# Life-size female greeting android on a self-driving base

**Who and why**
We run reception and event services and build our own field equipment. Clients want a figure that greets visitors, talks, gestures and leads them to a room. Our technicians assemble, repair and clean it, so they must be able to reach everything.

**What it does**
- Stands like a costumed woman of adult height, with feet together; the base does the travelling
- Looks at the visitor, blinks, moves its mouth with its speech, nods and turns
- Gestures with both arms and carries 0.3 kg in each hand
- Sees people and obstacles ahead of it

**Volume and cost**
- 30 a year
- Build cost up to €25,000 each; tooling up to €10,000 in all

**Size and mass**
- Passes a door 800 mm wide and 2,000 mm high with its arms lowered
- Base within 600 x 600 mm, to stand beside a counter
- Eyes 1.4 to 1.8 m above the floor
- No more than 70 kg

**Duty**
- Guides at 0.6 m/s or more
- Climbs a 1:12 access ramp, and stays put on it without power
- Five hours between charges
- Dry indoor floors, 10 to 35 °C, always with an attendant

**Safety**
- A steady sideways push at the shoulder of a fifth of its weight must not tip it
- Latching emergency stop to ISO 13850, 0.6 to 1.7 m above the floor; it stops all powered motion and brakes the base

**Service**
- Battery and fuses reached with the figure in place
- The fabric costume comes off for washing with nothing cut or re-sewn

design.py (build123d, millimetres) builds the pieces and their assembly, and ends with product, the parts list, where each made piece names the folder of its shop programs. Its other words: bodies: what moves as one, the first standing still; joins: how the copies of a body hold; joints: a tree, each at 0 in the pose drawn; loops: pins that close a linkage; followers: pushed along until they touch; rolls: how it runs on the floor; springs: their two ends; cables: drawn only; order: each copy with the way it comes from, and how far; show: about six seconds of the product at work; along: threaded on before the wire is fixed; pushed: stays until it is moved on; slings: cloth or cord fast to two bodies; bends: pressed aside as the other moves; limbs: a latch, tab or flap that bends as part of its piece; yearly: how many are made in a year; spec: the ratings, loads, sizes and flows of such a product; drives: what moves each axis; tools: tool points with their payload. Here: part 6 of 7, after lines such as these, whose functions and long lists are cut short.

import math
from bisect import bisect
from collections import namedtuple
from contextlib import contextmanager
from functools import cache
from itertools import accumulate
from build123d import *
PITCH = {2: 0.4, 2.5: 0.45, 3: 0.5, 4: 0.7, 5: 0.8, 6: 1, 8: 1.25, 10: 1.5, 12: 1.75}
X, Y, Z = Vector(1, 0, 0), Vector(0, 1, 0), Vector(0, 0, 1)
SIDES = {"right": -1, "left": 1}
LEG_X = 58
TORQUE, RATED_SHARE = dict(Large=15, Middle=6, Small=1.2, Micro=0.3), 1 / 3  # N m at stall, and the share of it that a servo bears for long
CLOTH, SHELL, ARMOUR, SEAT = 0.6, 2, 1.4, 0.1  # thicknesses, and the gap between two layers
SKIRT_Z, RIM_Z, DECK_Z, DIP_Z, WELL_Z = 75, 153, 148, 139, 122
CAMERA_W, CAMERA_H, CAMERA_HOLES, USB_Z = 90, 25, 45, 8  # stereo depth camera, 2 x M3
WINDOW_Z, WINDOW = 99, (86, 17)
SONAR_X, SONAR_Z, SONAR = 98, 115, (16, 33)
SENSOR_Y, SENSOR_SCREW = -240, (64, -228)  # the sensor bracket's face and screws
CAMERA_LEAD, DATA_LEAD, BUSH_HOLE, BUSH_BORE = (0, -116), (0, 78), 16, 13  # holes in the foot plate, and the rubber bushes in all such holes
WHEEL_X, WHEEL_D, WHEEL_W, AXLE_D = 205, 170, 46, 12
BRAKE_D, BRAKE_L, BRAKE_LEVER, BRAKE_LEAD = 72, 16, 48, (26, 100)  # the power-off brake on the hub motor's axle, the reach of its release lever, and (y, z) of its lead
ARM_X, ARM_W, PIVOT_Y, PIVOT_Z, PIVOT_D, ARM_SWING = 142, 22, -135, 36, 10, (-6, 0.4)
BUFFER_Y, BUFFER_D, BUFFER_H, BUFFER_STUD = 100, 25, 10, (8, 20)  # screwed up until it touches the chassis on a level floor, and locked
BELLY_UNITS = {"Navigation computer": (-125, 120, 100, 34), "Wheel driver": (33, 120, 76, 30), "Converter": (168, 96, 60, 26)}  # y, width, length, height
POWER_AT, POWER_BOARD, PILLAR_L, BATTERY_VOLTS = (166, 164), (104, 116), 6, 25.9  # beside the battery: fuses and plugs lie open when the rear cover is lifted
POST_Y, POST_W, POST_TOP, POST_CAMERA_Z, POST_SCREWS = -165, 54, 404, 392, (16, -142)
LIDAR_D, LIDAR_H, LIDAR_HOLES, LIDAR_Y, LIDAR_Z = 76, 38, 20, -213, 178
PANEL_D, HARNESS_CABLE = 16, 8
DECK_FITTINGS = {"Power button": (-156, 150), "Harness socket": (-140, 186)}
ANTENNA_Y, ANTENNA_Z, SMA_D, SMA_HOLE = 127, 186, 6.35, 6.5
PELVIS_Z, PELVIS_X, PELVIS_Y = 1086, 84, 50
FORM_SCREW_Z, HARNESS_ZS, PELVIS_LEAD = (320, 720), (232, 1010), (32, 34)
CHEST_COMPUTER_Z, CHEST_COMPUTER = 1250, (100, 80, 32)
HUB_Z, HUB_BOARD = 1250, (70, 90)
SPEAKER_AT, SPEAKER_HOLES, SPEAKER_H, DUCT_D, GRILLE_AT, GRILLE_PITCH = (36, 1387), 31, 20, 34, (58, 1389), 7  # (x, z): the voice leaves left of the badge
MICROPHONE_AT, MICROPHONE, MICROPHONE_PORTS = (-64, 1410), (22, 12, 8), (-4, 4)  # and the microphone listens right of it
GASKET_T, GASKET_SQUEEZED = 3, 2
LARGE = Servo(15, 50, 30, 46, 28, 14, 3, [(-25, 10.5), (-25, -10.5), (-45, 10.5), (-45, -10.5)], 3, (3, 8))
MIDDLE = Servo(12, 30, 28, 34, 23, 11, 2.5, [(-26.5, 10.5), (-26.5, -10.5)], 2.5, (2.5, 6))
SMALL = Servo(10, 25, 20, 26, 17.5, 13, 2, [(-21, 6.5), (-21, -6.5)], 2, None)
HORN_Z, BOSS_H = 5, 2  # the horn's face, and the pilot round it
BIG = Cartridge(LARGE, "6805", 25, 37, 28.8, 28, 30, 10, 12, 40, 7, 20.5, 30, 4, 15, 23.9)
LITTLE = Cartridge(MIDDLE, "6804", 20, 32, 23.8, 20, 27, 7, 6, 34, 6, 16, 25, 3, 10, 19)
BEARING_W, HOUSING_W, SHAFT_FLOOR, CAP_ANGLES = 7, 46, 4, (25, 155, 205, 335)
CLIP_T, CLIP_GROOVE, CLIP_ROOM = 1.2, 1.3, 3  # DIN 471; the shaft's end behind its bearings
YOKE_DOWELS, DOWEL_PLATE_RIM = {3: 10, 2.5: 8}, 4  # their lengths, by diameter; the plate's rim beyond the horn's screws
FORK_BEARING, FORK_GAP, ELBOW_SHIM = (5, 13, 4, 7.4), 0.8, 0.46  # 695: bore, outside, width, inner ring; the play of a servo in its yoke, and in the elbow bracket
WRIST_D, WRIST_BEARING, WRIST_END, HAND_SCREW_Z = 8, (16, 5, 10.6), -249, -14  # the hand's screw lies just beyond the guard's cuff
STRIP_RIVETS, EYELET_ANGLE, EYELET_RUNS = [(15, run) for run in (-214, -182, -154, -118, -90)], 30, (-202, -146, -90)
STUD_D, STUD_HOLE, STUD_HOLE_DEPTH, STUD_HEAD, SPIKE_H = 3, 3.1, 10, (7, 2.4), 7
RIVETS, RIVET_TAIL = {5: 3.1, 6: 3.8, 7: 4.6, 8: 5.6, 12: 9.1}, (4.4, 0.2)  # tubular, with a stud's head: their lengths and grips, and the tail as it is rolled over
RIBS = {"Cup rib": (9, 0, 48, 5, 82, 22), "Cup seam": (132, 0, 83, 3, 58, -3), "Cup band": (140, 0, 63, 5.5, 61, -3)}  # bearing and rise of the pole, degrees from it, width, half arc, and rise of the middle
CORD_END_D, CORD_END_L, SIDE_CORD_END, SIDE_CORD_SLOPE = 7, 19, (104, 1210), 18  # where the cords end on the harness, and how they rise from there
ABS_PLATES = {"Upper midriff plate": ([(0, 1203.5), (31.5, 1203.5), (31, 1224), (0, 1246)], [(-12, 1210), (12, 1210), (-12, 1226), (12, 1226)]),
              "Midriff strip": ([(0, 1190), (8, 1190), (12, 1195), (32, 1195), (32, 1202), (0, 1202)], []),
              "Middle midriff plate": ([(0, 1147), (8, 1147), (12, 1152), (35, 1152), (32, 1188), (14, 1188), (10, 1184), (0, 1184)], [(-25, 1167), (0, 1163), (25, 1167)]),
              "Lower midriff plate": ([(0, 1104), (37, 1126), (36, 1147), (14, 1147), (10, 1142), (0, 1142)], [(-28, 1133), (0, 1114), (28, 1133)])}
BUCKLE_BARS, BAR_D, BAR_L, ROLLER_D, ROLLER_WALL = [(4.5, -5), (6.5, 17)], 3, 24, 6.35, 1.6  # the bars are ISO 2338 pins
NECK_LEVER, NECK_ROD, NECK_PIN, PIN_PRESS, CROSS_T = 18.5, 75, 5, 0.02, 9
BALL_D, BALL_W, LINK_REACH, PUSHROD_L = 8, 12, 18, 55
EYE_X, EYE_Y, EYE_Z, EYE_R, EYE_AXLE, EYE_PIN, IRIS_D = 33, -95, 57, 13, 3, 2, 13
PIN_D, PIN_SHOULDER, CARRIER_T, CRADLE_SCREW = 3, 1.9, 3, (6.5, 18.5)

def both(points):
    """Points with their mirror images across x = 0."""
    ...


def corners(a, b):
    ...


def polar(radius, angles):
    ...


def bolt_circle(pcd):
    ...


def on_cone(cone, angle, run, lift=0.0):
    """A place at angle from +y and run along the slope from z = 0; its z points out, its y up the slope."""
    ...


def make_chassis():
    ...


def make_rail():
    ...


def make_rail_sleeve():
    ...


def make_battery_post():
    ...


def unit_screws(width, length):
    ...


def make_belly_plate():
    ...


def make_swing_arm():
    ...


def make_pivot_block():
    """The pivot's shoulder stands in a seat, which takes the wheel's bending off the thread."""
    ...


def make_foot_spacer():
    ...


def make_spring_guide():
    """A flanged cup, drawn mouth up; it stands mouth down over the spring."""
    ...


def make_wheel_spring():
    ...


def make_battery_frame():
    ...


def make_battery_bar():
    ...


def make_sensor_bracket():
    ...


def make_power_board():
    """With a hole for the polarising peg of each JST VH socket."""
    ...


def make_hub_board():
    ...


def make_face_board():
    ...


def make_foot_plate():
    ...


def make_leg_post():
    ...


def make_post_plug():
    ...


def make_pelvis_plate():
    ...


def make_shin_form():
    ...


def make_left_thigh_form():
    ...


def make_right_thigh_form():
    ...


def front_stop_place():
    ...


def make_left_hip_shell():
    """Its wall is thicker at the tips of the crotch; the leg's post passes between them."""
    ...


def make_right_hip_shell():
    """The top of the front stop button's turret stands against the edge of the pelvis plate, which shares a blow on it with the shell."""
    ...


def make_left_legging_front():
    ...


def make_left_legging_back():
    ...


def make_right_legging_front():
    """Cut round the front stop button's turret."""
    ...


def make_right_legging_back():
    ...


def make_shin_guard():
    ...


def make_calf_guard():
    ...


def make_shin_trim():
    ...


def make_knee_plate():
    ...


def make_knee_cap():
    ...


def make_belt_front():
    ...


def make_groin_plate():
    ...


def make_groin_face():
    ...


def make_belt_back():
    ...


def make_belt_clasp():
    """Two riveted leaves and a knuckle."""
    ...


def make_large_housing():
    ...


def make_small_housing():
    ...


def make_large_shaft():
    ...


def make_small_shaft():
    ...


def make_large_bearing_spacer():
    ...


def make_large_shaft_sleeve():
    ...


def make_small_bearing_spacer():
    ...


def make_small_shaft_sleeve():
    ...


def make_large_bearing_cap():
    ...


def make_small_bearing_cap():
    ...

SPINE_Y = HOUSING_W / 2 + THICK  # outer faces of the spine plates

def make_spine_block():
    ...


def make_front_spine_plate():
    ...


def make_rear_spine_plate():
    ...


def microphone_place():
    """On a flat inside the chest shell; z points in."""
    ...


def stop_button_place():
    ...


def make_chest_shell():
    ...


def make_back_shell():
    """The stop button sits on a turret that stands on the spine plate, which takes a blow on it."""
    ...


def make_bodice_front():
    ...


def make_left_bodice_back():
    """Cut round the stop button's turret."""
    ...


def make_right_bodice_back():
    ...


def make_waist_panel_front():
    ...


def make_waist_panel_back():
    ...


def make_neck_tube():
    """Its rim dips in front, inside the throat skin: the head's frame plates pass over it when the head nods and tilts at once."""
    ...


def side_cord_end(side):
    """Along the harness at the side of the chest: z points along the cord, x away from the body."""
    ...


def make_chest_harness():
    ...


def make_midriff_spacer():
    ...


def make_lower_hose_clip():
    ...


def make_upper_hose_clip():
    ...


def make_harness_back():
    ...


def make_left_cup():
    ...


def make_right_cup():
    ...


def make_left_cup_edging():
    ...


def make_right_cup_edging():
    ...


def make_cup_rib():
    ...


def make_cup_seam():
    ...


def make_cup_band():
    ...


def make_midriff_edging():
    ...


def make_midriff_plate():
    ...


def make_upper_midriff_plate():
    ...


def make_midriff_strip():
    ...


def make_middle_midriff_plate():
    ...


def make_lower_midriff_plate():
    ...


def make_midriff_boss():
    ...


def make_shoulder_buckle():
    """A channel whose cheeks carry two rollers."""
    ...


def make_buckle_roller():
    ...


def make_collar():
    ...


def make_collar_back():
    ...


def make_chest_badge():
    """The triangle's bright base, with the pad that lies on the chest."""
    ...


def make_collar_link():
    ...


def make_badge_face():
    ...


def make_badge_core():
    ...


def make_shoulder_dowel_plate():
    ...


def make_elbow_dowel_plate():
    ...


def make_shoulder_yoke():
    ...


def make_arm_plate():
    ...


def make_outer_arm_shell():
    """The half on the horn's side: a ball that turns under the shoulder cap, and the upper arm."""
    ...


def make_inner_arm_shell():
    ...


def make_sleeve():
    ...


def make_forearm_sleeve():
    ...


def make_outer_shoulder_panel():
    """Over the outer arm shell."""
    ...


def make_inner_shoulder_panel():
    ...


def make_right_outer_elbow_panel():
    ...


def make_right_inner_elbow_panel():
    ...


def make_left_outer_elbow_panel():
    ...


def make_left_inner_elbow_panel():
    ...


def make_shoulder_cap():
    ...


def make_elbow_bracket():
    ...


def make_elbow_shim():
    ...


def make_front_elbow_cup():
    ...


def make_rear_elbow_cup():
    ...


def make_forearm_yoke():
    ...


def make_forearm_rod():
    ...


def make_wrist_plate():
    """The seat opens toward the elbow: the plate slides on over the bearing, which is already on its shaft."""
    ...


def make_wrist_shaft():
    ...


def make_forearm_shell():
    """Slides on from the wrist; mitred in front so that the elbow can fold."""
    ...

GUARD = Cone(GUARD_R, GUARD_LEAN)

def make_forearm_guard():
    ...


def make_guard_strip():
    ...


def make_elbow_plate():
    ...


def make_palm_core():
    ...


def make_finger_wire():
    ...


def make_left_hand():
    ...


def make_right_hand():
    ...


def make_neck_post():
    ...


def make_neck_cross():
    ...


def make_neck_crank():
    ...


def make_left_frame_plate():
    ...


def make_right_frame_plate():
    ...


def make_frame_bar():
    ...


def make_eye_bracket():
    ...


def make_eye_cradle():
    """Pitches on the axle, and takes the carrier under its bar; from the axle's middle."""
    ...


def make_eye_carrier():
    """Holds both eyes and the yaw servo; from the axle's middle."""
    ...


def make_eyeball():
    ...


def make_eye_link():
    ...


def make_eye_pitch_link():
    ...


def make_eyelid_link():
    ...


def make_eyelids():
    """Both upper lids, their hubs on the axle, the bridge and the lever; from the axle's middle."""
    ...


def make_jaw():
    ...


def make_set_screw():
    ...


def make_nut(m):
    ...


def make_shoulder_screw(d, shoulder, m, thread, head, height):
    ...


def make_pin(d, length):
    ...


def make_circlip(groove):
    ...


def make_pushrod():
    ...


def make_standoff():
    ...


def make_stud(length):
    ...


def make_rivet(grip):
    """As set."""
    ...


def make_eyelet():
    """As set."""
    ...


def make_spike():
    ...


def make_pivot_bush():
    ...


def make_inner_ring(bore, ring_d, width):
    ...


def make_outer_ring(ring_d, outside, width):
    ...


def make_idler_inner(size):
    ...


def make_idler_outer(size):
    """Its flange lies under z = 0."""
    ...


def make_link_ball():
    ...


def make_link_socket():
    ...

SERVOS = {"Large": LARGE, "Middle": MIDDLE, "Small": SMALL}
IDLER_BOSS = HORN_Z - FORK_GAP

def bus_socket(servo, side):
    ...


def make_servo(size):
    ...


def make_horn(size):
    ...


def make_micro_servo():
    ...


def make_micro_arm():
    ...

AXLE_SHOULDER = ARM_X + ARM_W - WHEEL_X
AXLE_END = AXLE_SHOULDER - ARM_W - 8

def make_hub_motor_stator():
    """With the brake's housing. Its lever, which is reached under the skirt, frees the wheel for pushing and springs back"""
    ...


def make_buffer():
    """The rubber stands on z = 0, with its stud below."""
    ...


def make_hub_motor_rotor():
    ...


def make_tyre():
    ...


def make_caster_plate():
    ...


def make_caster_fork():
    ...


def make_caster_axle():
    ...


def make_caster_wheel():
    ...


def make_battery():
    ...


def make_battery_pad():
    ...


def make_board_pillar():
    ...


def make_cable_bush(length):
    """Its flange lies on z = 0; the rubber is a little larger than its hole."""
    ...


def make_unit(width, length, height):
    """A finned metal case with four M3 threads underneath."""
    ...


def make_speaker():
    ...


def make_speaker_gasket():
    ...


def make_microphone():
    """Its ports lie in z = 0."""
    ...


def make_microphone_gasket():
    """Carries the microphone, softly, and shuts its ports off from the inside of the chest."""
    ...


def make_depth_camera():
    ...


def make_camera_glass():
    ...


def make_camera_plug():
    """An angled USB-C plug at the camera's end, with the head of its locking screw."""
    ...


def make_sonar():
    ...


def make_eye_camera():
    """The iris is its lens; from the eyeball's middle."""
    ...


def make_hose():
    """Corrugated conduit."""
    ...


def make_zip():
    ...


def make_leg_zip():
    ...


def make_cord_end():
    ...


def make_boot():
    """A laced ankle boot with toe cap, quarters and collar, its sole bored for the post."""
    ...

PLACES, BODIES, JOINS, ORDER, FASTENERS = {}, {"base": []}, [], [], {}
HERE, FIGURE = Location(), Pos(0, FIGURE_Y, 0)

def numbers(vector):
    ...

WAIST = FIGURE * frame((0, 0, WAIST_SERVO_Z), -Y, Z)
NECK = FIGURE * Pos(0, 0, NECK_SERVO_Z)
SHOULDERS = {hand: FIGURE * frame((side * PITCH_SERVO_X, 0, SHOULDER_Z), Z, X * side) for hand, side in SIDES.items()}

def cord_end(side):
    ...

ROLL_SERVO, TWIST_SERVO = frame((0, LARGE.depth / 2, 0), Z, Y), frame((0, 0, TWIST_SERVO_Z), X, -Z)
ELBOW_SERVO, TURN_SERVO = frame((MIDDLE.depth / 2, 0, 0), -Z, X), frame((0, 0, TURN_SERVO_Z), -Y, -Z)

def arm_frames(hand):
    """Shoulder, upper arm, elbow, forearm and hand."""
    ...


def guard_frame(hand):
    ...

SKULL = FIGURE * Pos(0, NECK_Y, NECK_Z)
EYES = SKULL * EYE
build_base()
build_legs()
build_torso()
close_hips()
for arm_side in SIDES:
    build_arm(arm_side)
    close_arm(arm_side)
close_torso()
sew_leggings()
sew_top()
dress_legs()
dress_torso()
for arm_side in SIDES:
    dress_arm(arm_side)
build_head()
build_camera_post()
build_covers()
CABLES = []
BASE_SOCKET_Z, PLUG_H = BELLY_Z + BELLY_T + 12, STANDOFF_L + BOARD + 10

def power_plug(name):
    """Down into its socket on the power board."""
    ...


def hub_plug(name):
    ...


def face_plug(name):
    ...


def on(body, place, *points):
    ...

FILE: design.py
def cable(d, *stretches, finish="black rubber"):
    """Through the points of its stretches, one after another."""
    points = sum(stretches, [])
    ways = [b - a for (_, a), (_, b) in zip(points, points[1:])]
    headings = [(a + b).normalized() for a, b in zip(ways[:1] + ways, ways + ways[-1:])]
    CABLES.append({"d": d, "finish": finish, "through": [[body, numbers(at), numbers(way)] for (body, at), way in zip(points, headings)]})


def plug(body, place, servo, side, reach=6):
    """Out of a servo's bus socket."""
    return on(body, place, bus_socket(servo, side) - Y * (2 * side), bus_socket(servo, side) + Y * (reach * side))


def wire_base():
    def run(d, *points, **finish):
        cable(d, on("base", HERE, *points), **finish)

    def socket(unit, way, x):
        """Out of a belly unit's front (way -1) or rear, for the length of a plug."""
        y, _, length, _ = BELLY_UNITS[unit]
        return (x, y + way * (length / 2 - 4), BASE_SOCKET_Z), (x, y + way * (length / 2 + 22), BASE_SOCKET_Z)

    computer = "Navigation computer"
    run(7, (8, 105, 103.5), (20, 90, 104), (60, 99, 110), (96, 103, 114), (107, 122, 130), (111, 150, 138), (119, 170, 134), *power_plug("battery"), finish="red rubber")
    run(6, *socket("Wheel driver", 1, 0), (3, 94, 62), (14, 82, 76), (30, 78, 98), (70, 92, 99), (112, 97, 103), (160, 100, 116), (198, 128, 138), (210, 150, 137), *power_plug("wheel driver"))
    run(2, *socket("Wheel driver", 1, 20), (28, 88, 76), (44, 78, 94), (76, 86, 93), (116, 92, 97), (160, 96, 128), *power_plug("wheel CAN"))
    run(5, *socket("Converter", -1, -20), (-16, 88, 66), (0, 72, 96), (40, 80, 110), (100, 94, 110), (128, 92, 113), (150, 97, 123), (167, 124, 133), *power_plug("converter"))
    run(4, *socket(computer, 1, 0), (6, -30, 76), (24, 10, 102), (60, 74, 104), (104, 90, 106), (150, 90, 124), (184, 100, 139), (206, 124, 134), *power_plug("computer supply"))
    run(3, *socket(computer, 1, 4), (12, -32, 76), (32, 8, 102), (66, 72, 110), (102, 90, 113), (128, 86, 118), (150, 88, 140), (182, 112, 139), *power_plug("computer"))
    run(4, *socket(computer, -1, 0), (0, -210, 68), (0, -212, 90), (0, LIDAR_Y, LIDAR_Z))
    run(3.5, *socket(computer, -1, -20), (-14, -210, 68), (-10, -213, 90), (8, -224, 108), (36, -227, 111), (49, -236, 117),
        (CAMERA_W / 2 + 6, SENSOR_Y - USB_Z, WINDOW_Z + 18))  # front camera
    run(3.5, *socket(computer, -1, 20), (14, -210, 68), (11, -211, 90), (13, -184, 104), (3, -132, 104), (*CAMERA_LEAD, 120), (1, -117, 136), (16, -130, 146), (34, -148, 147), (32, -168, 156),
        (12, -168, 180), (14, -172, 212), (54, -174, 249), (67, -174, 298), (60, -174, 341), (CAMERA_W / 2 + 6, POST_Y - USB_Z, POST_CAMERA_Z - 18))  # post camera
    # Each lead on the rear cover has a loop that lets the cover rise 140; it is then unplugged at the power board, the antenna's at its SMA socket.
    run(7, (-30, 242, 114), (-44, 230, 118), (-62, 227, 140), (-46, 226, 166), (0, 227, 168), (60, 227, 148), (104, 227, 136), *power_plug("main switch"))
    run(4, (30, 252, 114), (22, 238, 116), (-8, 231, 126), (-26, 227, 142), (-8, 226, 156), (50, 226, 138), (98, 226, 160), (111, 196, 168), (110, 178, 146), (122, 163, 131), *power_plug("charger"))
    run(3, (-156, 150, 124), (-164, 150, 104), (-196, 170, 96), (-180, 232, 93), (-110, 259, 94), (40, 260, 95), (100, 259, 97), (150, 246, 126), (186, 228, 135), *power_plug("power button"))
    run(2, (-107, ANTENNA_Y, ANTENNA_Z), (-100.5, 132, 174), (-108, 148, 146), (-120, 196, 106), (-130, 150, 96), (-100, 101, 100), (-56, 76, 104), (-44, -10, 98), (-24, -38, 68),
        *socket(computer, 1, -20)[::-1])
    run(3, (-SONAR_X, SENSOR_Y, SONAR_Z), (-95, -222, 112), (-76, -130, 98), (-20, -96, 94), (70, -60, 94), (84, 50, 94), (122, 62, 104), (132, 88, 114), (164, 100, 130), *power_plug("right sonar"))
    run(3, (SONAR_X, SENSOR_Y, SONAR_Z), (95, -222, 112), (84, -130, 96), (88, 46, 94), (124, 56, 110), (134, 86, 124), (178, 100, 139), *power_plug("left sonar"))
    for hand, side in SIDES.items():
        # The motor's lead turns and rises inside the arm's well, 8 and more from its edges over the whole travel.
        cable(6, on("base", HERE, *socket("Wheel driver", -1, side * 20), (side * 26, -46, 74), (side * 46, -50, 102), (side * 84, -46, 110)),
              on(f"{hand} swing arm", HERE, (side * 112, -30, 106), (side * 117, -10, 92), (side * 126, -1, 86), (side * (WHEEL_X + AXLE_END), 0, WHEEL_D / 2)))
        # The brake's lead leaves its housing over the arm's tail, and has its slack in the same well.
        across = [(-104, 36, 106), (-60, 46, 114), (40, 46, 115), (100, 46, 106)] if side < 0 else [(119, 40, 100)]
        cable(3, on(f"{hand} swing arm", HERE, *((side * (WHEEL_X + AXLE_SHOULDER + reach), *BRAKE_LEAD) for reach in (1, -22))),
              on("base", HERE, *across, (125, 66, 98.5 + side * 1.6), (134, 94, 101 + side * 1.6), (152, 102, 108 + side * 1.6), (184, 103, 124 + side * 1.6), (203, 115, 129),
                 *((x + side * 2.5, y, z) for x, y, z in power_plug("brakes"))))


def wire_legs():
    """The power harness goes up the right post, the chest computer's two leads up the left."""
    x, y = DECK_FITTINGS["Harness socket"]
    low, high = HARNESS_ZS

    def up_the_post(side):
        return on("base", FIGURE, *((side * LEG_X, y, z) for y, z in ((38, low - 4), (13, low), (0, low + 10), (-6, low + 36), (-3, low + 70),
                                                                      (-3, high - 70), (-6, high - 36), (0, high - 10), (13, high), (28, high + 7))),
                  (side * 48, 40, high + 30), (side * 34, 36, PELVIS_Z - 20), (side * 33, 34, PELVIS_Z + 10))

    cable(HARNESS_CABLE, on("base", HERE, (x, y, DECK_Z - 12), (x - 2, y, 120), (x - 26, y + 4, 101), (x - 44, y + 30, 101), (x - 14, y + 60, 100), (-80, 249, 96), (80, 249, 96),
                           (150, 254, 108), (184, 238, 132), (206, 214, 138), *power_plug("harness")))
    cable(HARNESS_CABLE, on("base", HERE, (x, y, DECK_Z + 26), (x, y, 188), (-131, 176, 218), (-114, 155, 241), (-92, 125, 250), (-68, 97, 240)), up_the_post(-1),
          on("torso", FIGURE, (-46, 28, 1128), (-50, -10, 1158), (-32, -46, 1185), hub_plug("harness")))
    stop = (stop_button_place() * Pos(0, 0, -28)).position
    cable(3, on("torso", FIGURE, (-46, 28, 1128), (-48, 40, 1160), (-20, 50, 1192), (50, 50, 1198), (66, 40, 1250), (76, 20, 1290), (58, 56, 1330), (stop.X, SPINE_Y + 15, 1364),
                (stop.X, SPINE_Y + 15, stop.Z - 10), stop))  # the harness's two stop cores
    front = (front_stop_place() * Pos(0, 0, -28)).position
    cable(3, on("base", FIGURE, (-48, 40, 1040), (-37, 24, 1048), (-32, 0, 1056), (-31, -30, 1064), front))  # one of the two cores goes by way of the front button
    data = [*on("base", HERE, (20, -79, BASE_SOCKET_Z), (20, -53, BASE_SOCKET_Z), (12, -30, 90), (0, 30, 112), (4, 72, 110), (*DATA_LEAD, 128), (-4, 84, 160), (-16, 94, 220), (-6, 108, 252),
                (29, 110, 261), (56, 98, 246)), *up_the_post(1), *on("torso", FIGURE, (44, 36, 1130), (30, 48, 1175), (20, 38, CHEST_COMPUTER_Z - 36))]
    for beside in (-1, 1):  # the chest computer's supply and its network lead, side by side
        cable(4, [(body, at + Vector(2.1, 0, -2.1 * (200 < at.Z < 270 and at.Y > 90)) * beside) for body, at in data], finish="white rubber")
    cable(4, on("torso", FIGURE, hub_plug("waist"), (32, -46, 1185), (50, -10, 1158), (42, 22, 1126)), on("base", FIGURE, (29, 33, PELVIS_Z + 12), (28.5, 34, PELVIS_Z - 20)),
          plug("base", WAIST, LARGE, 1, 8)[::-1])


def wire_torso():
    def run(d, *points, then=()):
        cable(d, on("torso", FIGURE, *points), *then)

    run(4, hub_plug("computer"), (-46, -42, HUB_Z + 14), (-58, 0, HUB_Z + 40), (-44, 36, HUB_Z + 56), (-20, 38, CHEST_COMPUTER_Z + 36))  # hub board to computer
    run(3, (0, 38, CHEST_COMPUTER_Z + 36), (0, 36, 1310), (0, 20, 1322), (0, -28, 1324), (10, -34, 1348), (SPEAKER_AT[0] - 18, -36, SPEAKER_AT[1] - 20))
    run(3, (-4, 38, CHEST_COMPUTER_Z + 36), (-4, 36, 1310), (-4, 20, 1322), (-4, -30, 1324), (-20, -76, 1316), (-64, -72, 1340), (-64, -40, 1376),
        *((microphone_place() * Pos(0, 0, GASKET_T + MICROPHONE[2] + reach)).position for reach in (10, 0)))  # with a loop, for taking the chest shell off
    for hand, side in SIDES.items():
        shoulder, upper, elbow, fore, _ = arm_frames(hand)
        at_shoulder, at_upper, at_elbow, at_fore = (f"{hand} {link}" for link in ("shoulder", "upper arm", "elbow", "forearm"))
        roll, twist, bend, turn = upper * ROLL_SERVO, upper * TWIST_SERVO, elbow * ELBOW_SERVO, fore * TURN_SERVO
        run(4, hub_plug(f"{hand} arm"), (side * 28, -58, 1304), (side * 42, -58, 1334), (side * 41, -48, 1355), then=[plug("torso", SHOULDERS[hand], LARGE, side, 18)[::-1]])
        # Slack: a turn round the pitch shaft, which draws in as the arm lifts, and a loop behind each of the other joints.
        coil = [(-40.8 + k / 5, side * y, z) for k, (z, y) in enumerate(polar(28, range(225, 496, 45)))]
        cable(4, plug("torso", SHOULDERS[hand], LARGE, -side, 18), on("torso", FIGURE, (side * 54, 46, 1350), (side * 76, 38, 1336), (side * 90, 16, 1336), (side * 102, 2, 1350)),
              on("torso", shoulder, *coil[:4]), on(at_shoulder, shoulder, *coil[4:], (-37, side * 3, -24.5), (-30, -side * 4, -26)),
              on(at_upper, upper, (-28, -side * 11, -34), (-24, -side * 13, -58), (-23, 0, -71), (-23, side * 12, -58), (-25, side * 7, -36)), plug(at_upper, roll, LARGE, -1, 5)[::-1])
        cable(4, plug(at_upper, roll, LARGE, 1), on(at_upper, upper, (23, 0, -50), (18, -12, -90), (-6, -18.5, -112)), plug(at_upper, twist, MIDDLE, 1, 3)[::-1])
        cable(4, plug(at_upper, twist, MIDDLE, -1, 3), on(at_upper, upper, (4, 18, -130), (16, 17, -122), (24, 11, -106), (28, 0, -102), (28, -9, -116), (29.5, -5, -142), (30, 2, -160)),
              on(at_elbow, elbow, (side * 26, 6, 42), (side * 16, 22, 29), (side * 3, 23, 19)), plug(at_elbow, bend, MIDDLE, 1, 5)[::-1])
        cable(4, plug(at_elbow, bend, MIDDLE, -1, 5), on(at_elbow, elbow, (0, -22, 0), (-9, -17, -15), (-11, -2, -20), (-5, 8, -19)),
              on(at_fore, fore, (0, 16, -19), (0, 22.5, -27), (12, 27, -40), (18.5, 21.5, -66), (20, 16, -87), (22, 5, -95), (24, -5, -85), (23, 0, -69)), plug(at_fore, turn, SMALL, -1, 4)[::-1])


def wire_head():
    cable(4, on("torso", FIGURE, hub_plug("neck"), (-4, -56, 1306), (-10, -50, 1360), (-15, -50, 1404)), plug("torso", NECK, MIDDLE, -1, 20)[::-1])
    # Slack: the head's lead has a bow in the chest, which it draws in as the head tips back, and each lead to the eyes a bow in the skull.
    cable(5, on("torso", FIGURE, hub_plug("head"), (27, -66, HUB_Z), (22, -94, 1274), (13, -88, 1308), (4, -56, 1342), (2, -49, 1374), (3, -42, 1412), (10, -42, 1450), (12, -42, 1490)), on("neck", SKULL, (12, -27, -25)),
          on("head", SKULL, (12, -20, 15), (12, -20, 80), face_plug("hub")))
    leads = {"left neck": [(8, 6, 104), (14, -20, 92), (26, -36, 80), (40, -30, 80), (43, -10, 87.5)], "right neck": [(-4, 0, 112), (-16, -26, 88), (-28, -36, 80), (-40, -30, 80), (-43, -10, 87.5)],
             "jaw": [(-2, -30, 90), (-14, -44, 50), (-15, -49.5, 32)], "eye pitch": [(12, -48, 134), (22, -56, 143.5), (36, -56, 134), (40, -59, 117)],
             "eyelids": [(-8, -46, 134), (-22, -56, 143.5), (-36, -56, 134), (-40, -59, 117)]}
    for name, points in leads.items():
        cable(2.5, on("head", SKULL, face_plug(name), *points))
    cable(2.5, on("head", SKULL, face_plug("eye yaw"), (-2, -10, 132), (-17, -18, 121), (-14, -32, 104), (-3, -37, 90)), on("eye carrier", EYES, (0, 56, 22), (0, 50, 14)))
    for hand, side in SIDES.items():
        cable(1.6, on(f"{hand} eye", EYES * Pos(side * EYE_X, 0, 0), (3, -6, 4), (3, 8, 4), (3, 15, 4)),
              on("head", SKULL, (side * 23, -73, 75), (side * 17, -62, 80), (side * 10, -65, 92), (side * 4, -76, 104), (side * 3 - 2, -66, 116), (side * 3, -50, 119 - 2 * side), face_plug(f"{hand} eye")))


def lace_costume():
    for hand, side in SIDES.items():
        start, end = (on("torso", place, (0, 0, CORD_END_L), (0, 0, CORD_END_L + 9)) for place in (cord_end(side), FIGURE * side_cord_end(side)))
        cable(5, start, on("torso", FIGURE, (side * 46, -124, 1228), (side * 68, -112, 1232)), end[::-1])
        body, guard = f"{hand} forearm", guard_frame(hand)

        def eyelet(way, run, lift=3.6):
            return on_cone(GUARD, 180 + way * EYELET_ANGLE, run, lift).position

        low, _, high = EYELET_RUNS
        for way in (-1, 1):
            cable(2, on(body, guard, *(eyelet(way * k, high + (low - high) * n / 4) for n, k in enumerate((1, 0, -1, 0, 1)))), finish="white rubber")
        knot = eyelet(0, low + 6, 4)
        cable(2, on(body, guard, eyelet(1, low), knot + Vector(22, -10, -8), knot + Vector(24, -8, 10), knot, knot + Vector(-16, -10, 6), eyelet(-1, low)), finish="white rubber")
    end = (guard_frame("left") * on_cone(GUARD, 180 - EYELET_ANGLE, EYELET_RUNS[0], 3.6)).position
    cable(2, on("left forearm", Pos(end), (0, 0, 0), (-3, -14, -26), (-14, -18, -80), (-21, -18, -142)), finish="white rubber")  # the lace's loose end


wire_base()
wire_legs()
wire_torso()
wire_head()
lace_costume()


# ================================================================ the product
WHITE, BLACK, BRIGHT, SUIT, FLESH = "#eceef5 plastic", "#101014 plastic", "chrome", "#e4e7f2 plastic", "#f2d6d0 plastic"
ALLOY, SHEET_ALLOY, STEEL = "aluminium 6061-T6", "aluminium 5052-H32", "mild steel S235"
MADE = {  # (material, finish): pieces
    (STEEL, "dark grey paint"): ["Chassis", "Belly plate", "Foot plate", "Leg post", "Post plug"],
    (STEEL, "zinc steel"): ["Pelvis plate", "Battery frame", "Battery bar", "Battery post", "Lidar post", "Rail sleeve", "Spring guide", "Foot spacer"],
    ("structural steel S355", "zinc steel"): ["Camera post"],
    ("spring steel", "zinc steel"): ["Wheel spring"],
    ("stainless steel 304", "stainless steel"): ["Midriff edging", "Eye link", "Eye pitch link", "Eyelid link", "Elbow shim", "Shoulder dowel plate", "Elbow dowel plate"],
    (ALLOY, "aluminium"): ["Rail", "Swing arm", "Pivot block", "Large housing", "Small housing", "Large shaft", "Small shaft", "Large bearing spacer", "Small bearing spacer",
                           "Large shaft sleeve", "Small shaft sleeve",
                           "Spine block", "Shoulder yoke", "Forearm rod", "Wrist plate", "Wrist shaft", "Neck post", "Neck cross", "Frame bar"],
    (SHEET_ALLOY, "aluminium"): ["Lidar plate", "Sensor bracket", "Large bearing cap", "Small bearing cap", "Front spine plate", "Rear spine plate",
                                 "Arm plate", "Elbow bracket", "Forearm yoke", "Neck crank", "Left frame plate", "Right frame plate"],
    ("aluminium 1050-H14", "aluminium"): ["Finger wire"],
    ("FR4", "green plastic"): ["Power board", "Hub board", "Face board"],
    ("stainless steel 304", BRIGHT): [*RIBS, "Shoulder buckle", "Buckle roller", "Collar link", "Left cup edging", "Right cup edging"],
    ("ABS", WHITE): ["Front cover", "Rear cover", "Midriff plate", "Badge face", "Shin trim", "Knee cap", "Groin face", "Chest harness"],
    ("ABS", BLACK): [*ABS_PLATES, "Badge core", "Shin guard", "Calf guard", "Knee plate", "Groin plate"],
    ("ABS", BRIGHT): ["Belt front"],
    ("resin", SUIT): ["Left hip shell", "Right hip shell", "Chest shell", "Back shell", "Outer arm shell", "Inner arm shell", "Shoulder cap", "Front elbow cup", "Rear elbow cup",
                      "Forearm shell", "Shin form", "Left thigh form", "Right thigh form"],
    ("resin", WHITE): ["Left cup", "Right cup", "Midriff spacer", "Eyeball", "Palm core", "Eye bracket",
                       "Eye cradle", "Eye carrier", "Jaw", "Face plate", "Skull cap", "Lidar pedestal"],
    ("resin", BLACK): ["Midriff boss", "Lower hose clip", "Upper hose clip"],
    ("resin", BRIGHT): ["Belt clasp", "Chest badge"],
    ("resin", FLESH): ["Neck tube", "Eyelids"],
    ("resin", "#4a141c plastic"): ["Mouth lining"],
    ("silicone", FLESH): ["Face skin", "Throat skin", "Left hand", "Right hand"],
    ("leather", WHITE): ["Belt back", "Harness back", "Forearm guard"],
    ("leather", BLACK): ["Collar", "Collar back", "Guard strip", "Elbow plate"],
    ("fabric", SUIT): ["Left legging front", "Left legging back", "Right legging front", "Right legging back", "Bodice front", "Left bodice back", "Right bodice back",
                       "Sleeve", "Forearm sleeve", "Waist panel front", "Waist panel back", "Outer shoulder panel", "Inner shoulder panel",
                       *(f"{hand.title()} {half} elbow panel" for hand in SIDES for half in ("outer", "inner"))],
}


def inside(m, spots, start, end, pitch=None):
    return [{"male": False, "d": m, "pitch": pitch or PITCH[m], "from": [x, y, start], "to": [x, y, end]} for x, y in spots]


def outside(m, start, end, pitch=None):
    return [{"male": True, "d": m, "pitch": pitch or PITCH[m], "from": [0, 0, start], "to": [0, 0, end]}]


def bought(name, finish, grams, threads=None, **more):
    return {"bought": name, "finish": finish, "grams": grams, **({"threads": threads} if threads else {}), **more}


HUB_MOTOR = "brushless hub motor 6.7 inch 24 V 150 W with tyre, Hall sensors, encoder and power-off brake 6 N m 8 W with hand release"
CASTER = "swivel plate caster 65 mm, 50 kg"

CAMERA, BALL_LINK, MICRO = "stereo depth camera 90 x 25 x 25, USB 5 V 2 W", "ball link M3", "micro servo 6 V 0.3 N m with arm"
BOUGHT = {
    **{name: {"bought": size} for name, size in FASTENERS.items()},
    "Nut M2.5": {"bought": "ISO4032 M2.5"}, "Nut M3": {"bought": "ISO4032 M3"}, "Axle nut": {"bought": "ISO4035 M12"}, "Set screw": {"bought": "ISO4026 M6x8"},
    "Buffer nut": {"bought": "ISO4035 M8"},
    "Buffer": bought("polyurethane buffer 25 x 10, 90 Shore A, 1000 N/mm, with stud M8 x 20", "black rubber", 18, outside(BUFFER_STUD[0], 0, -BUFFER_STUD[1]), material="rubber"),
    "Neck pin": {"bought": "ISO2338 5x24"}, "Eye axle": {"bought": "ISO2338 3x36"}, "Eye pin": {"bought": "ISO2338 2x20"}, "Magnet": {"bought": "MAGNET 6x3"},
    "Standoff": {"bought": "STANDOFF M3x8"}, "Pushrod": {"bought": f"ROD M3x{PUSHROD_L}"},
    **{f"Bearing {size} {part} ring": {"bought": f"BEARING {size}"} for size in ("6805", "6804", "688", "695") for part in ("inner", "outer")},
    **{f"Bearing F623 {part} ring": bought("flanged ball bearing F623ZZ with extended inner ring", "steel", grams, material="bearing steel 100Cr6") for part, grams in (("inner", 0.5), ("outer", 1.3))},
    **{f"Dowel {d}x{length}": {"bought": f"ISO2338 {d}x{length}"} for d, length in (LARGE.dowel, MIDDLE.dowel, *YOKE_DOWELS.items())},
    **{f"Circlip {size.bore}": bought(f"circlip DIN 471 {size.bore} x {CLIP_T}", "blackened steel", grams, material="spring steel", flexible=True) for size, grams in ((BIG, 1.9), (LITTLE, 1.3))},
    "Swing arm pivot": bought("shoulder screw ISO 7379 10 x 30, M8", "blackened steel", 33, outside(8, -30, -43), material="alloy steel 42CrMo4"),
    "Link pivot": bought("thread-forming shoulder screw 3 x 1.9, 2 mm", "zinc steel", 0.4, outside(2, -PIN_SHOULDER, -PIN_SHOULDER - 4, -0.6), material="steel C45"),
    "Pivot bush": bought("flanged bronze bush 10 x 12 x 24", "bronze", 8, material="sintered bronze"),
    "Panel nut": bought("panel nut M16 x 1", "zinc steel", 3, inside(16, [(0, 0)], 0, 3, 1)),
    "Antenna nut": bought("SMA bulkhead nut 1/4-36", "brass", 0.4, inside(SMA_D, [(0, 0)], 0, 2, 0.706)),
    "Flat stud": bought("dome stud 7 mm, flat back", BRIGHT, 0.4, material="brass C260"),
    "Collar spike": bought("blunt cone stud 7 mm, flat back", BRIGHT, 1, material="brass C260"),
    "Short stud": bought("dome stud 7 mm, short shank", BRIGHT, 0.5, material="brass C260"), "Long stud": bought("dome stud 7 mm, long shank", BRIGHT, 0.6, material="brass C260"),
    **{f"Rivet {STUD_D}x{length}": bought(f"tubular rivet {STUD_D} x {length} with dome head 7 mm", BRIGHT, 0.6, material="brass C260") for length in RIVETS},
    "Eyelet": bought("eyelet (hollow rivet) 4 mm", BRIGHT, 0.3, material="brass C260"), "Buckle bar": {"bought": f"ISO2338 {BAR_D}x{BAR_L}"},
    "Ball link ball": bought(BALL_LINK, "brass", 2),
    "Ball link socket": bought(BALL_LINK, BLACK, 1, [{"male": False, "d": 3, "pitch": 0.5, "from": [LINK_REACH, 0, 0], "to": [LINK_REACH - 8.5, 0, 0]}]),
    "Micro servo": bought(MICRO, BLACK, 13), "Micro servo arm": bought(MICRO, WHITE, 1, material="PA6"),
    "Hub motor stator": bought(HUB_MOTOR, "steel", 1850, outside(AXLE_D, AXLE_END, AXLE_END + 9)),
    "Hub motor rotor": bought(HUB_MOTOR, "#1f56b0 paint", 1100), "Tyre": bought(HUB_MOTOR, "black rubber", 400),
    "Caster plate": bought(CASTER, "zinc steel", 80), "Caster fork": bought(CASTER, "#0f5a44 paint", 90), "Caster axle": bought(CASTER, "zinc steel", 35),
    "Caster wheel": bought(CASTER, "#7c808c plastic", 85),
    "Battery": bought("lithium-ion battery 25.9 V 30 Ah with protection board and thermistor, 40 A", "blue plastic", 4300),
    **{name: bought(what, "black paint", grams, inside(3, unit_screws(*size[:2]), 0, 8)) for name, what, grams, size in (
        ("Navigation computer", "fanless navigation computer 12 V 15 W", 480, BELLY_UNITS["Navigation computer"][1:]),
        ("Wheel driver", "two-channel brushless wheel driver 24 V 2 x 15 A, CAN, with short-circuit braking on loss of supply", 320, BELLY_UNITS["Wheel driver"][1:]),
        ("Converter", "DC-DC converter 24 V to 12 V 5 A", 220, BELLY_UNITS["Converter"][1:]),
        ("Chest computer", "fanless dialogue computer 12 V 10 W with audio amplifier and RS-485", 320, CHEST_COMPUTER))},
    "Battery pad": bought("self-adhesive EPDM foam strip 3 x 25", "black rubber", 2, material="foam"),
    "Board pillar": bought("hexagon pillar M3 x 6, male and female", "brass", 1.2, outside(3, 0, -6) + inside(3, [(0, 0)], PILLAR_L, 0.7)),
    **{f"{size} cable bush": bought(f"slit rubber cable bush {BUSH_HOLE} mm, {size.lower()}", "black rubber", 1, material="rubber") for size in ("Short", "Long")},
    "Speaker": bought("boxed speaker 4 ohm 5 W", BLACK, 45), "Microphone": bought("USB microphone array 5 V", BLACK, 6),
    "Speaker gasket": bought("self-adhesive foam speaker gasket 40 x 34 x 3", "black rubber", 0.2, material="foam"),
    "Microphone gasket": bought("foam microphone gasket 22 x 12 x 3, adhesive on both faces", "black rubber", 0.1, material="foam"),
    "Zip": bought("concealed open-ended coil zip no. 2, 38 cm", SUIT, 4, material="fabric"), "Leg zip": bought("concealed open-ended coil zip no. 2, 88 cm", SUIT, 9, material="fabric"),
    "Lidar": bought("360 degree lidar 5 V 2 W", BLACK, 170, inside(3, corners(LIDAR_HOLES, LIDAR_HOLES), 0, 7)),
    "Depth camera": bought(CAMERA, "aluminium", 66, inside(3, both([(CAMERA_HOLES / 2, 0)]), 0, 5)), "Depth camera glass": bought(CAMERA, BLACK, 6),
    "Camera plug": bought("angled USB-C plug of the camera lead", BLACK, 4),
    "Ultrasonic sensor": bought("ultrasonic range sensor 5 V", BLACK, 15, inside(3, both([(8, 0)]), 0, 6)),
    **{name: bought(what, finish, grams, outside(PANEL_D, 0, -11, 1)) for name, what, finish, grams in (
        ("Power button", "push button 16 mm 24 V 1 A", "#d8283c plastic", 10), ("Stop button", "latching stop button 16 mm, normally closed, 24 V 3 A", "#d8283c plastic", 20),
        ("Main switch", "latching main switch 16 mm 36 V 25 A", "stainless steel", 20), ("Charge socket", "charging socket 16 mm, 3 pins, 7 A", "zinc steel", 14))},
    "Harness socket": bought("keyed round panel socket 16 mm, 6 pins, 7 A each", BLACK, 12, outside(PANEL_D, 0, -11, 1) + outside(PANEL_D, 8, 2, 1)),
    "Harness plug": bought("keyed round cable plug 16 mm, 6 pins, 7 A each, with coupling nut", BLACK, 16, inside(PANEL_D, [(0, 0)], 2.5, 8, 1)),
    "Antenna": bought("elbow Wi-Fi antenna with SMA bulkhead", BLACK, 14, outside(SMA_D, 0, -9, 0.706)),
    "Blanking plug": bought(f"rubber blanking plug {SMA_HOLE} mm", "black rubber", 0.4, material="rubber"),
    "Eye camera": bought("eye camera 12 mm with iris cap, USB 5 V", "#17100e plastic", 2),
    "Hose": bought("corrugated conduit 12 mm", BLACK, 5, material="PA6"), "Cord end": bought("cord end 7 mm", BLACK, 1, material="ABS"),
    "Boot": bought("white laced ankle boot, size 35", "#efeee8 plastic", 320, material="leather"),
    "Wig": bought("blue bob wig with fringe", "#3f93c9 plastic", 150, material="fabric"),
    "Left eyelashes": bought("strip eyelashes, upper and lower, left", BLACK, 0.1), "Right eyelashes": bought("strip eyelashes, upper and lower, right", BLACK, 0.1),  # set in silicone adhesive
}
for servo_size, servo_grams in (("Large", 230), ("Middle", 95), ("Small", 40)):
    unit, sizes = f"brushless bus servo 24 V (18 to 30 V) {TORQUE[servo_size]} N m at stall, steel gears, absolute encoder, RS-485", SERVOS[servo_size]
    boss = inside(5, [(0, 0)], -sizes.depth - IDLER_BOSS, 9 - sizes.depth - IDLER_BOSS) if sizes is not SMALL else None
    BOUGHT[f"{servo_size} servo"] = bought(unit, "black paint", servo_grams, boss)
    BOUGHT[f"{servo_size} servo horn"] = bought(unit, "aluminium", servo_grams // 20, inside(sizes.screw, bolt_circle(sizes.pcd), HORN_Z, 0.5))


if __name__ == "__main__":
    assembly = Compound(children=[
        *[place * make_chassis() for place in PLACES["Chassis"]],  # Chassis
        *[place * make_belly_plate() for place in PLACES["Belly plate"]],  # Belly plate
        *[place * make_standoff() for place in PLACES["Standoff"]],  # Standoff
        *[place * make_power_board() for place in PLACES["Power board"]],  # Power board
        *[place * make_board_pillar() for place in PLACES["Board pillar"]],  # Board pillar
        *[place * make_unit(*BELLY_UNITS["Navigation computer"][1:]) for place in PLACES["Navigation computer"]],  # Navigation computer
        *[place * make_unit(*BELLY_UNITS["Wheel driver"][1:]) for place in PLACES["Wheel driver"]],  # Wheel driver
        *[place * make_unit(*BELLY_UNITS["Converter"][1:]) for place in PLACES["Converter"]],  # Converter
        *[place * make_rail_sleeve() for place in PLACES["Rail sleeve"]],  # Rail sleeve
        *[place * make_rail() for place in PLACES["Rail"]],  # Rail
        *[place * make_caster_plate() for place in PLACES["Caster plate"]],  # Caster plate
        *[place * make_caster_fork() for place in PLACES["Caster fork"]],  # Caster fork
        *[place * make_caster_axle() for place in PLACES["Caster axle"]],  # Caster axle
        *[place * make_caster_wheel() for place in PLACES["Caster wheel"]],  # Caster wheel
        *[place * make_pivot_block() for place in PLACES["Pivot block"]],  # Pivot block
        *[place * make_swing_arm() for place in PLACES["Swing arm"]],  # Swing arm
        *[place * make_pivot_bush() for place in PLACES["Pivot bush"]],  # Pivot bush
        *[place * make_hub_motor_stator() for place in PLACES["Hub motor stator"]],  # Hub motor stator
        *[place * make_hub_motor_rotor() for place in PLACES["Hub motor rotor"]],  # Hub motor rotor
        *[place * make_tyre() for place in PLACES["Tyre"]],  # Tyre
        *[place * make_nut(AXLE_D) for place in PLACES["Axle nut"]],  # Axle nut
        *[place * make_set_screw() for place in PLACES["Set screw"]],  # Set screw
        *[place * make_buffer() for place in PLACES["Buffer"]],  # Buffer
        *[place * make_nut(8) for place in PLACES["Buffer nut"]],  # Buffer nut
        *[place * make_shoulder_screw(PIVOT_D, 30, 8, 13, 16, 7) for place in PLACES["Swing arm pivot"]],  # Swing arm pivot
        *[place * make_wheel_spring() for place in PLACES["Wheel spring"]],  # Wheel spring
        *[place * make_spring_guide() for place in PLACES["Spring guide"]],  # Spring guide
        *[place * make_battery_frame() for place in PLACES["Battery frame"]],  # Battery frame
        *[place * make_battery() for place in PLACES["Battery"]],  # Battery
        *[place * make_battery_post() for place in PLACES["Battery post"]],  # Battery post
        *[place * make_battery_bar() for place in PLACES["Battery bar"]],  # Battery bar
        *[place * make_battery_pad() for place in PLACES["Battery pad"]],  # Battery pad
        *[place * make_sensor_bracket() for place in PLACES["Sensor bracket"]],  # Sensor bracket
        *[place * make_depth_camera() for place in PLACES["Depth camera"]],  # Depth camera
        *[place * make_camera_glass() for place in PLACES["Depth camera glass"]],  # Depth camera glass
        *[place * make_camera_plug() for place in PLACES["Camera plug"]],  # Camera plug
        *[place * make_sonar() for place in PLACES["Ultrasonic sensor"]],  # Ultrasonic sensor
        *[place * make_foot_spacer() for place in PLACES["Foot spacer"]],  # Foot spacer
        *[place * make_foot_plate() for place in PLACES["Foot plate"]],  # Foot plate
        *[place * make_leg_post() for place in PLACES["Leg post"]],  # Leg post
        *[place * make_post_plug() for place in PLACES["Post plug"]],  # Post plug
        *[place * make_cable_bush(10) for place in PLACES["Long cable bush"]],  # Long cable bush
        *[place * make_boot() for place in PLACES["Boot"]],  # Boot
        *[place * make_shin_form() for place in PLACES["Shin form"]],  # Shin form
        *[place * make_right_thigh_form() for place in PLACES["Right thigh form"]],  # Right thigh form
        *[place * make_cable_bush(6) for place in PLACES["Short cable bush"]],  # Short cable bush
        *[place * make_left_thigh_form() for place in PLACES["Left thigh form"]],  # Left thigh form
        *[place * make_large_housing() for place in PLACES["Large housing"]],  # Large housing
        *[place * make_large_shaft() for place in PLACES["Large shaft"]],  # Large shaft
        *[place * make_pelvis_plate() for place in PLACES["Pelvis plate"]],  # Pelvis plate
        *[place * make_outer_ring(BIG.ring, BIG.outside, BEARING_W) for place in PLACES["Bearing 6805 outer ring"]],  # Bearing 6805 outer ring
        *[place * make_inner_ring(BIG.bore, BIG.ring, BEARING_W) for place in PLACES["Bearing 6805 inner ring"]],  # Bearing 6805 inner ring
        *[place * make_large_bearing_spacer() for place in PLACES["Large bearing spacer"]],  # Large bearing spacer
        *[place * make_large_shaft_sleeve() for place in PLACES["Large shaft sleeve"]],  # Large shaft sleeve
        *[place * make_circlip(BIG.groove) for place in PLACES["Circlip 25"]],  # Circlip 25
        *[place * make_pin(*LARGE.dowel) for place in PLACES["Dowel 3x8"]],  # Dowel 3x8
        *[place * make_servo("Large") for place in PLACES["Large servo"]],  # Large servo
        *[place * make_horn("Large") for place in PLACES["Large servo horn"]],  # Large servo horn
        *[place * make_spine_block() for place in PLACES["Spine block"]],  # Spine block
        *[place * make_rear_spine_plate() for place in PLACES["Rear spine plate"]],  # Rear spine plate
        *[place * make_unit(*CHEST_COMPUTER) for place in PLACES["Chest computer"]],  # Chest computer
        *[place * make_large_bearing_cap() for place in PLACES["Large bearing cap"]],  # Large bearing cap
        *[place * make_small_housing() for place in PLACES["Small housing"]],  # Small housing
        *[place * make_small_shaft() for place in PLACES["Small shaft"]],  # Small shaft
        *[place * make_small_bearing_cap() for place in PLACES["Small bearing cap"]],  # Small bearing cap
        *[place * make_outer_ring(LITTLE.ring, LITTLE.outside, BEARING_W) for place in PLACES["Bearing 6804 outer ring"]],  # Bearing 6804 outer ring
        *[place * make_inner_ring(LITTLE.bore, LITTLE.ring, BEARING_W) for place in PLACES["Bearing 6804 inner ring"]],  # Bearing 6804 inner ring
        *[place * make_small_bearing_spacer() for place in PLACES["Small bearing spacer"]],  # Small bearing spacer
        *[place * make_small_shaft_sleeve() for place in PLACES["Small shaft sleeve"]],  # Small shaft sleeve
        *[place * make_circlip(LITTLE.groove) for place in PLACES["Circlip 20"]],  # Circlip 20
        *[place * make_pin(*MIDDLE.dowel) for place in PLACES["Dowel 2.5x6"]],  # Dowel 2.5x6
        *[place * make_servo("Middle") for place in PLACES["Middle servo"]],  # Middle servo
        *[place * make_horn("Middle") for place in PLACES["Middle servo horn"]],  # Middle servo horn
        *[place * make_front_spine_plate() for place in PLACES["Front spine plate"]],  # Front spine plate
        *[place * make_hub_board() for place in PLACES["Hub board"]],  # Hub board
        *[place * make_speaker() for place in PLACES["Speaker"]],  # Speaker
        *[place * make_microphone() for place in PLACES["Microphone"]],  # Microphone
        *[place * make_microphone_gasket() for place in PLACES["Microphone gasket"]],  # Microphone gasket
        *[place * make_speaker_gasket() for place in PLACES["Speaker gasket"]],  # Speaker gasket
        *[place * make_right_hip_shell() for place in PLACES["Right hip shell"]],  # Right hip shell
        *[place * make_left_hip_shell() for place in PLACES["Left hip shell"]],  # Left hip shell
        *[place * make_shoulder_yoke() for place in PLACES["Shoulder yoke"]],  # Shoulder yoke
        *[place * make_shoulder_dowel_plate() for place in PLACES["Shoulder dowel plate"]],  # Shoulder dowel plate
        *[place * make_pin(3, YOKE_DOWELS[3]) for place in PLACES["Dowel 3x10"]],  # Dowel 3x10
        *[place * make_outer_ring(FORK_BEARING[3], *FORK_BEARING[1:3]) for place in PLACES["Bearing 695 outer ring"]],  # Bearing 695 outer ring
        *[place * make_inner_ring(FORK_BEARING[0], FORK_BEARING[3], FORK_BEARING[2]) for place in PLACES["Bearing 695 inner ring"]],  # Bearing 695 inner ring
        *[place * make_arm_plate() for place in PLACES["Arm plate"]],  # Arm plate
        *[place * make_nut(3) for place in PLACES["Nut M3"]],  # Nut M3
        *[place * make_elbow_bracket() for place in PLACES["Elbow bracket"]],  # Elbow bracket
        *[place * make_elbow_shim() for place in PLACES["Elbow shim"]],  # Elbow shim
        *[place * make_nut(2.5) for place in PLACES["Nut M2.5"]],  # Nut M2.5
        *[place * make_forearm_yoke() for place in PLACES["Forearm yoke"]],  # Forearm yoke
        *[place * make_elbow_dowel_plate() for place in PLACES["Elbow dowel plate"]],  # Elbow dowel plate
        *[place * make_pin(2.5, YOKE_DOWELS[2.5]) for place in PLACES["Dowel 2.5x8"]],  # Dowel 2.5x8
        *[place * make_forearm_rod() for place in PLACES["Forearm rod"]],  # Forearm rod
        *[place * make_servo("Small") for place in PLACES["Small servo"]],  # Small servo
        *[place * make_horn("Small") for place in PLACES["Small servo horn"]],  # Small servo horn
        *[place * make_wrist_shaft() for place in PLACES["Wrist shaft"]],  # Wrist shaft
        *[place * make_wrist_plate() for place in PLACES["Wrist plate"]],  # Wrist plate
        *[place * make_outer_ring(WRIST_BEARING[2], *WRIST_BEARING[:2]) for place in PLACES["Bearing 688 outer ring"]],  # Bearing 688 outer ring
        *[place * make_inner_ring(WRIST_D, WRIST_BEARING[2], WRIST_BEARING[1]) for place in PLACES["Bearing 688 inner ring"]],  # Bearing 688 inner ring
        *[place * make_front_elbow_cup() for place in PLACES["Front elbow cup"]],  # Front elbow cup
        *[place * make_rear_elbow_cup() for place in PLACES["Rear elbow cup"]],  # Rear elbow cup
        *[place * make_outer_arm_shell() for place in PLACES["Outer arm shell"]],  # Outer arm shell
        *[place * make_sleeve() for place in PLACES["Sleeve"]],  # Sleeve
        *[place * make_forearm_sleeve() for place in PLACES["Forearm sleeve"]],  # Forearm sleeve
        *[place * make_outer_shoulder_panel() for place in PLACES["Outer shoulder panel"]],  # Outer shoulder panel
        *[place * make_inner_shoulder_panel() for place in PLACES["Inner shoulder panel"]],  # Inner shoulder panel
        *[place * make_right_outer_elbow_panel() for place in PLACES["Right outer elbow panel"]],  # Right outer elbow panel
        *[place * make_right_inner_elbow_panel() for place in PLACES["Right inner elbow panel"]],  # Right inner elbow panel
        *[place * make_left_outer_elbow_panel() for place in PLACES["Left outer elbow panel"]],  # Left outer elbow panel
        *[place * make_left_inner_elbow_panel() for place in PLACES["Left inner elbow panel"]],  # Left inner elbow panel
        *[place * make_inner_arm_shell() for place in PLACES["Inner arm shell"]],  # Inner arm shell
        *[place * make_shoulder_cap() for place in PLACES["Shoulder cap"]],  # Shoulder cap
        *[place * make_forearm_shell() for place in PLACES["Forearm shell"]],  # Forearm shell
        *[place * make_forearm_guard() for place in PLACES["Forearm guard"]],  # Forearm guard
        *[place * make_guard_strip() for place in PLACES["Guard strip"]],  # Guard strip
        *[place * make_elbow_plate() for place in PLACES["Elbow plate"]],  # Elbow plate
        *[place * make_eyelet() for place in PLACES["Eyelet"]],  # Eyelet
        *[place * make_rivet(RIVETS[5]) for place in PLACES["Rivet 3x5"]],  # Rivet 3x5
        *[place * make_rivet(RIVETS[6]) for place in PLACES["Rivet 3x6"]],  # Rivet 3x6
        *[place * make_rivet(RIVETS[7]) for place in PLACES["Rivet 3x7"]],  # Rivet 3x7
        *[place * make_rivet(RIVETS[8]) for place in PLACES["Rivet 3x8"]],  # Rivet 3x8
        *[place * make_rivet(RIVETS[12]) for place in PLACES["Rivet 3x12"]],  # Rivet 3x12
        *[place * make_stud(ARMOUR + SEAT + ARMOUR) for place in PLACES["Long stud"]],  # Long stud
        *[place * make_stud(ARMOUR) for place in PLACES["Short stud"]],  # Short stud
        *[place * make_palm_core() for place in PLACES["Palm core"]],  # Palm core
        *[place * make_finger_wire() for place in PLACES["Finger wire"]],  # Finger wire
        *[place * make_right_hand() for place in PLACES["Right hand"]],  # Right hand
        *[place * make_left_hand() for place in PLACES["Left hand"]],  # Left hand
        *[place * make_right_legging_front() for place in PLACES["Right legging front"]],  # Right legging front
        *[place * make_right_legging_back() for place in PLACES["Right legging back"]],  # Right legging back
        *[place * make_shin_guard() for place in PLACES["Shin guard"]],  # Shin guard
        *[place * make_calf_guard() for place in PLACES["Calf guard"]],  # Calf guard
        *[place * make_shin_trim() for place in PLACES["Shin trim"]],  # Shin trim
        *[place * make_knee_plate() for place in PLACES["Knee plate"]],  # Knee plate
        *[place * make_knee_cap() for place in PLACES["Knee cap"]],  # Knee cap
        *[place * make_left_legging_front() for place in PLACES["Left legging front"]],  # Left legging front
        *[place * make_left_legging_back() for place in PLACES["Left legging back"]],  # Left legging back
        *[place * make_belt_front() for place in PLACES["Belt front"]],  # Belt front
        *[place * make_belt_back() for place in PLACES["Belt back"]],  # Belt back
        *[place * make_belt_clasp() for place in PLACES["Belt clasp"]],  # Belt clasp
        *[place * make_groin_plate() for place in PLACES["Groin plate"]],  # Groin plate
        *[place * make_groin_face() for place in PLACES["Groin face"]],  # Groin face
        *[place * make_chest_shell() for place in PLACES["Chest shell"]],  # Chest shell
        *[place * make_back_shell() for place in PLACES["Back shell"]],  # Back shell
        *[place * make_neck_tube() for place in PLACES["Neck tube"]],  # Neck tube
        *[place * make_bodice_front() for place in PLACES["Bodice front"]],  # Bodice front
        *[place * make_left_bodice_back() for place in PLACES["Left bodice back"]],  # Left bodice back
        *[place * make_right_bodice_back() for place in PLACES["Right bodice back"]],  # Right bodice back
        *[place * make_zip() for place in PLACES["Zip"]],  # Zip
        *[place * make_leg_zip() for place in PLACES["Leg zip"]],  # Leg zip
        *[place * make_waist_panel_front() for place in PLACES["Waist panel front"]],  # Waist panel front
        *[place * make_waist_panel_back() for place in PLACES["Waist panel back"]],  # Waist panel back
        *[place * make_collar() for place in PLACES["Collar"]],  # Collar
        *[place * make_collar_back() for place in PLACES["Collar back"]],  # Collar back
        *[place * make_stud(SEAT) for place in PLACES["Flat stud"]],  # Flat stud
        *[place * make_spike() for place in PLACES["Collar spike"]],  # Collar spike
        *[place * make_chest_harness() for place in PLACES["Chest harness"]],  # Chest harness
        *[place * make_harness_back() for place in PLACES["Harness back"]],  # Harness back
        *[place * make_midriff_spacer() for place in PLACES["Midriff spacer"]],  # Midriff spacer
        *[place * make_lower_hose_clip() for place in PLACES["Lower hose clip"]],  # Lower hose clip
        *[place * make_upper_hose_clip() for place in PLACES["Upper hose clip"]],  # Upper hose clip
        *[place * make_right_cup() for place in PLACES["Right cup"]],  # Right cup
        *[place * make_right_cup_edging() for place in PLACES["Right cup edging"]],  # Right cup edging
        *[place * make_cup_rib() for place in PLACES["Cup rib"]],  # Cup rib
        *[place * make_cup_seam() for place in PLACES["Cup seam"]],  # Cup seam
        *[place * make_cup_band() for place in PLACES["Cup band"]],  # Cup band
        *[place * make_shoulder_buckle() for place in PLACES["Shoulder buckle"]],  # Shoulder buckle
        *[place * make_buckle_roller() for place in PLACES["Buckle roller"]],  # Buckle roller
        *[place * make_pin(BAR_D, BAR_L) for place in PLACES["Buckle bar"]],  # Buckle bar
        *[place * make_left_cup() for place in PLACES["Left cup"]],  # Left cup
        *[place * make_left_cup_edging() for place in PLACES["Left cup edging"]],  # Left cup edging
        *[place * make_midriff_edging() for place in PLACES["Midriff edging"]],  # Midriff edging
        *[place * make_midriff_plate() for place in PLACES["Midriff plate"]],  # Midriff plate
        *[place * make_upper_midriff_plate() for place in PLACES["Upper midriff plate"]],  # Upper midriff plate
        *[place * make_midriff_strip() for place in PLACES["Midriff strip"]],  # Midriff strip
        *[place * make_middle_midriff_plate() for place in PLACES["Middle midriff plate"]],  # Middle midriff plate
        *[place * make_lower_midriff_plate() for place in PLACES["Lower midriff plate"]],  # Lower midriff plate
        *[place * make_midriff_boss() for place in PLACES["Midriff boss"]],  # Midriff boss
        *[place * make_cord_end() for place in PLACES["Cord end"]],  # Cord end
        *[place * make_hose() for place in PLACES["Hose"]],  # Hose
        *[place * make_chest_badge() for place in PLACES["Chest badge"]],  # Chest badge
        *[place * make_badge_face() for place in PLACES["Badge face"]],  # Badge face
        *[place * make_badge_core() for place in PLACES["Badge core"]],  # Badge core
        *[place * make_collar_link() for place in PLACES["Collar link"]],  # Collar link
        *[place * make_neck_post() for place in PLACES["Neck post"]],  # Neck post
        *[place * make_neck_cross() for place in PLACES["Neck cross"]],  # Neck cross
        *[place * make_pin(NECK_PIN, 24) for place in PLACES["Neck pin"]],  # Neck pin
        *[place * make_left_frame_plate() for place in PLACES["Left frame plate"]],  # Left frame plate
        *[place * make_idler_outer("F623") for place in PLACES["Bearing F623 outer ring"]],  # Bearing F623 outer ring
        *[place * make_idler_inner("F623") for place in PLACES["Bearing F623 inner ring"]],  # Bearing F623 inner ring
        *[place * make_neck_crank() for place in PLACES["Neck crank"]],  # Neck crank
        *[place * make_pushrod() for place in PLACES["Pushrod"]],  # Pushrod
        *[place * make_link_socket() for place in PLACES["Ball link socket"]],  # Ball link socket
        *[place * make_link_ball() for place in PLACES["Ball link ball"]],  # Ball link ball
        *[place * make_micro_servo() for place in PLACES["Micro servo"]],  # Micro servo
        *[place * make_micro_arm() for place in PLACES["Micro servo arm"]],  # Micro servo arm
        *[place * make_face_board() for place in PLACES["Face board"]],  # Face board
        *[place * make_frame_bar() for place in PLACES["Frame bar"]],  # Frame bar
        *[place * make_eye_bracket() for place in PLACES["Eye bracket"]],  # Eye bracket
        *[place * make_eye_cradle() for place in PLACES["Eye cradle"]],  # Eye cradle
        *[place * make_eyelids() for place in PLACES["Eyelids"]],  # Eyelids
        *[place * make_eyelid_link() for place in PLACES["Eyelid link"]],  # Eyelid link
        *[place * make_shoulder_screw(PIN_D, PIN_SHOULDER, 2, 4, 5, 1.2) for place in PLACES["Link pivot"]],  # Link pivot
        *[place * make_pin(EYE_AXLE, 36) for place in PLACES["Eye axle"]],  # Eye axle
        *[place * make_eye_carrier() for place in PLACES["Eye carrier"]],  # Eye carrier
        *[place * make_eyeball() for place in PLACES["Eyeball"]],  # Eyeball
        *[place * make_pin(EYE_PIN, 20) for place in PLACES["Eye pin"]],  # Eye pin
        *[place * make_eye_camera() for place in PLACES["Eye camera"]],  # Eye camera
        *[place * make_eye_link() for place in PLACES["Eye link"]],  # Eye link
        *[place * make_right_frame_plate() for place in PLACES["Right frame plate"]],  # Right frame plate
        *[place * make_eye_pitch_link() for place in PLACES["Eye pitch link"]],  # Eye pitch link
        *[place * make_jaw() for place in PLACES["Jaw"]],  # Jaw
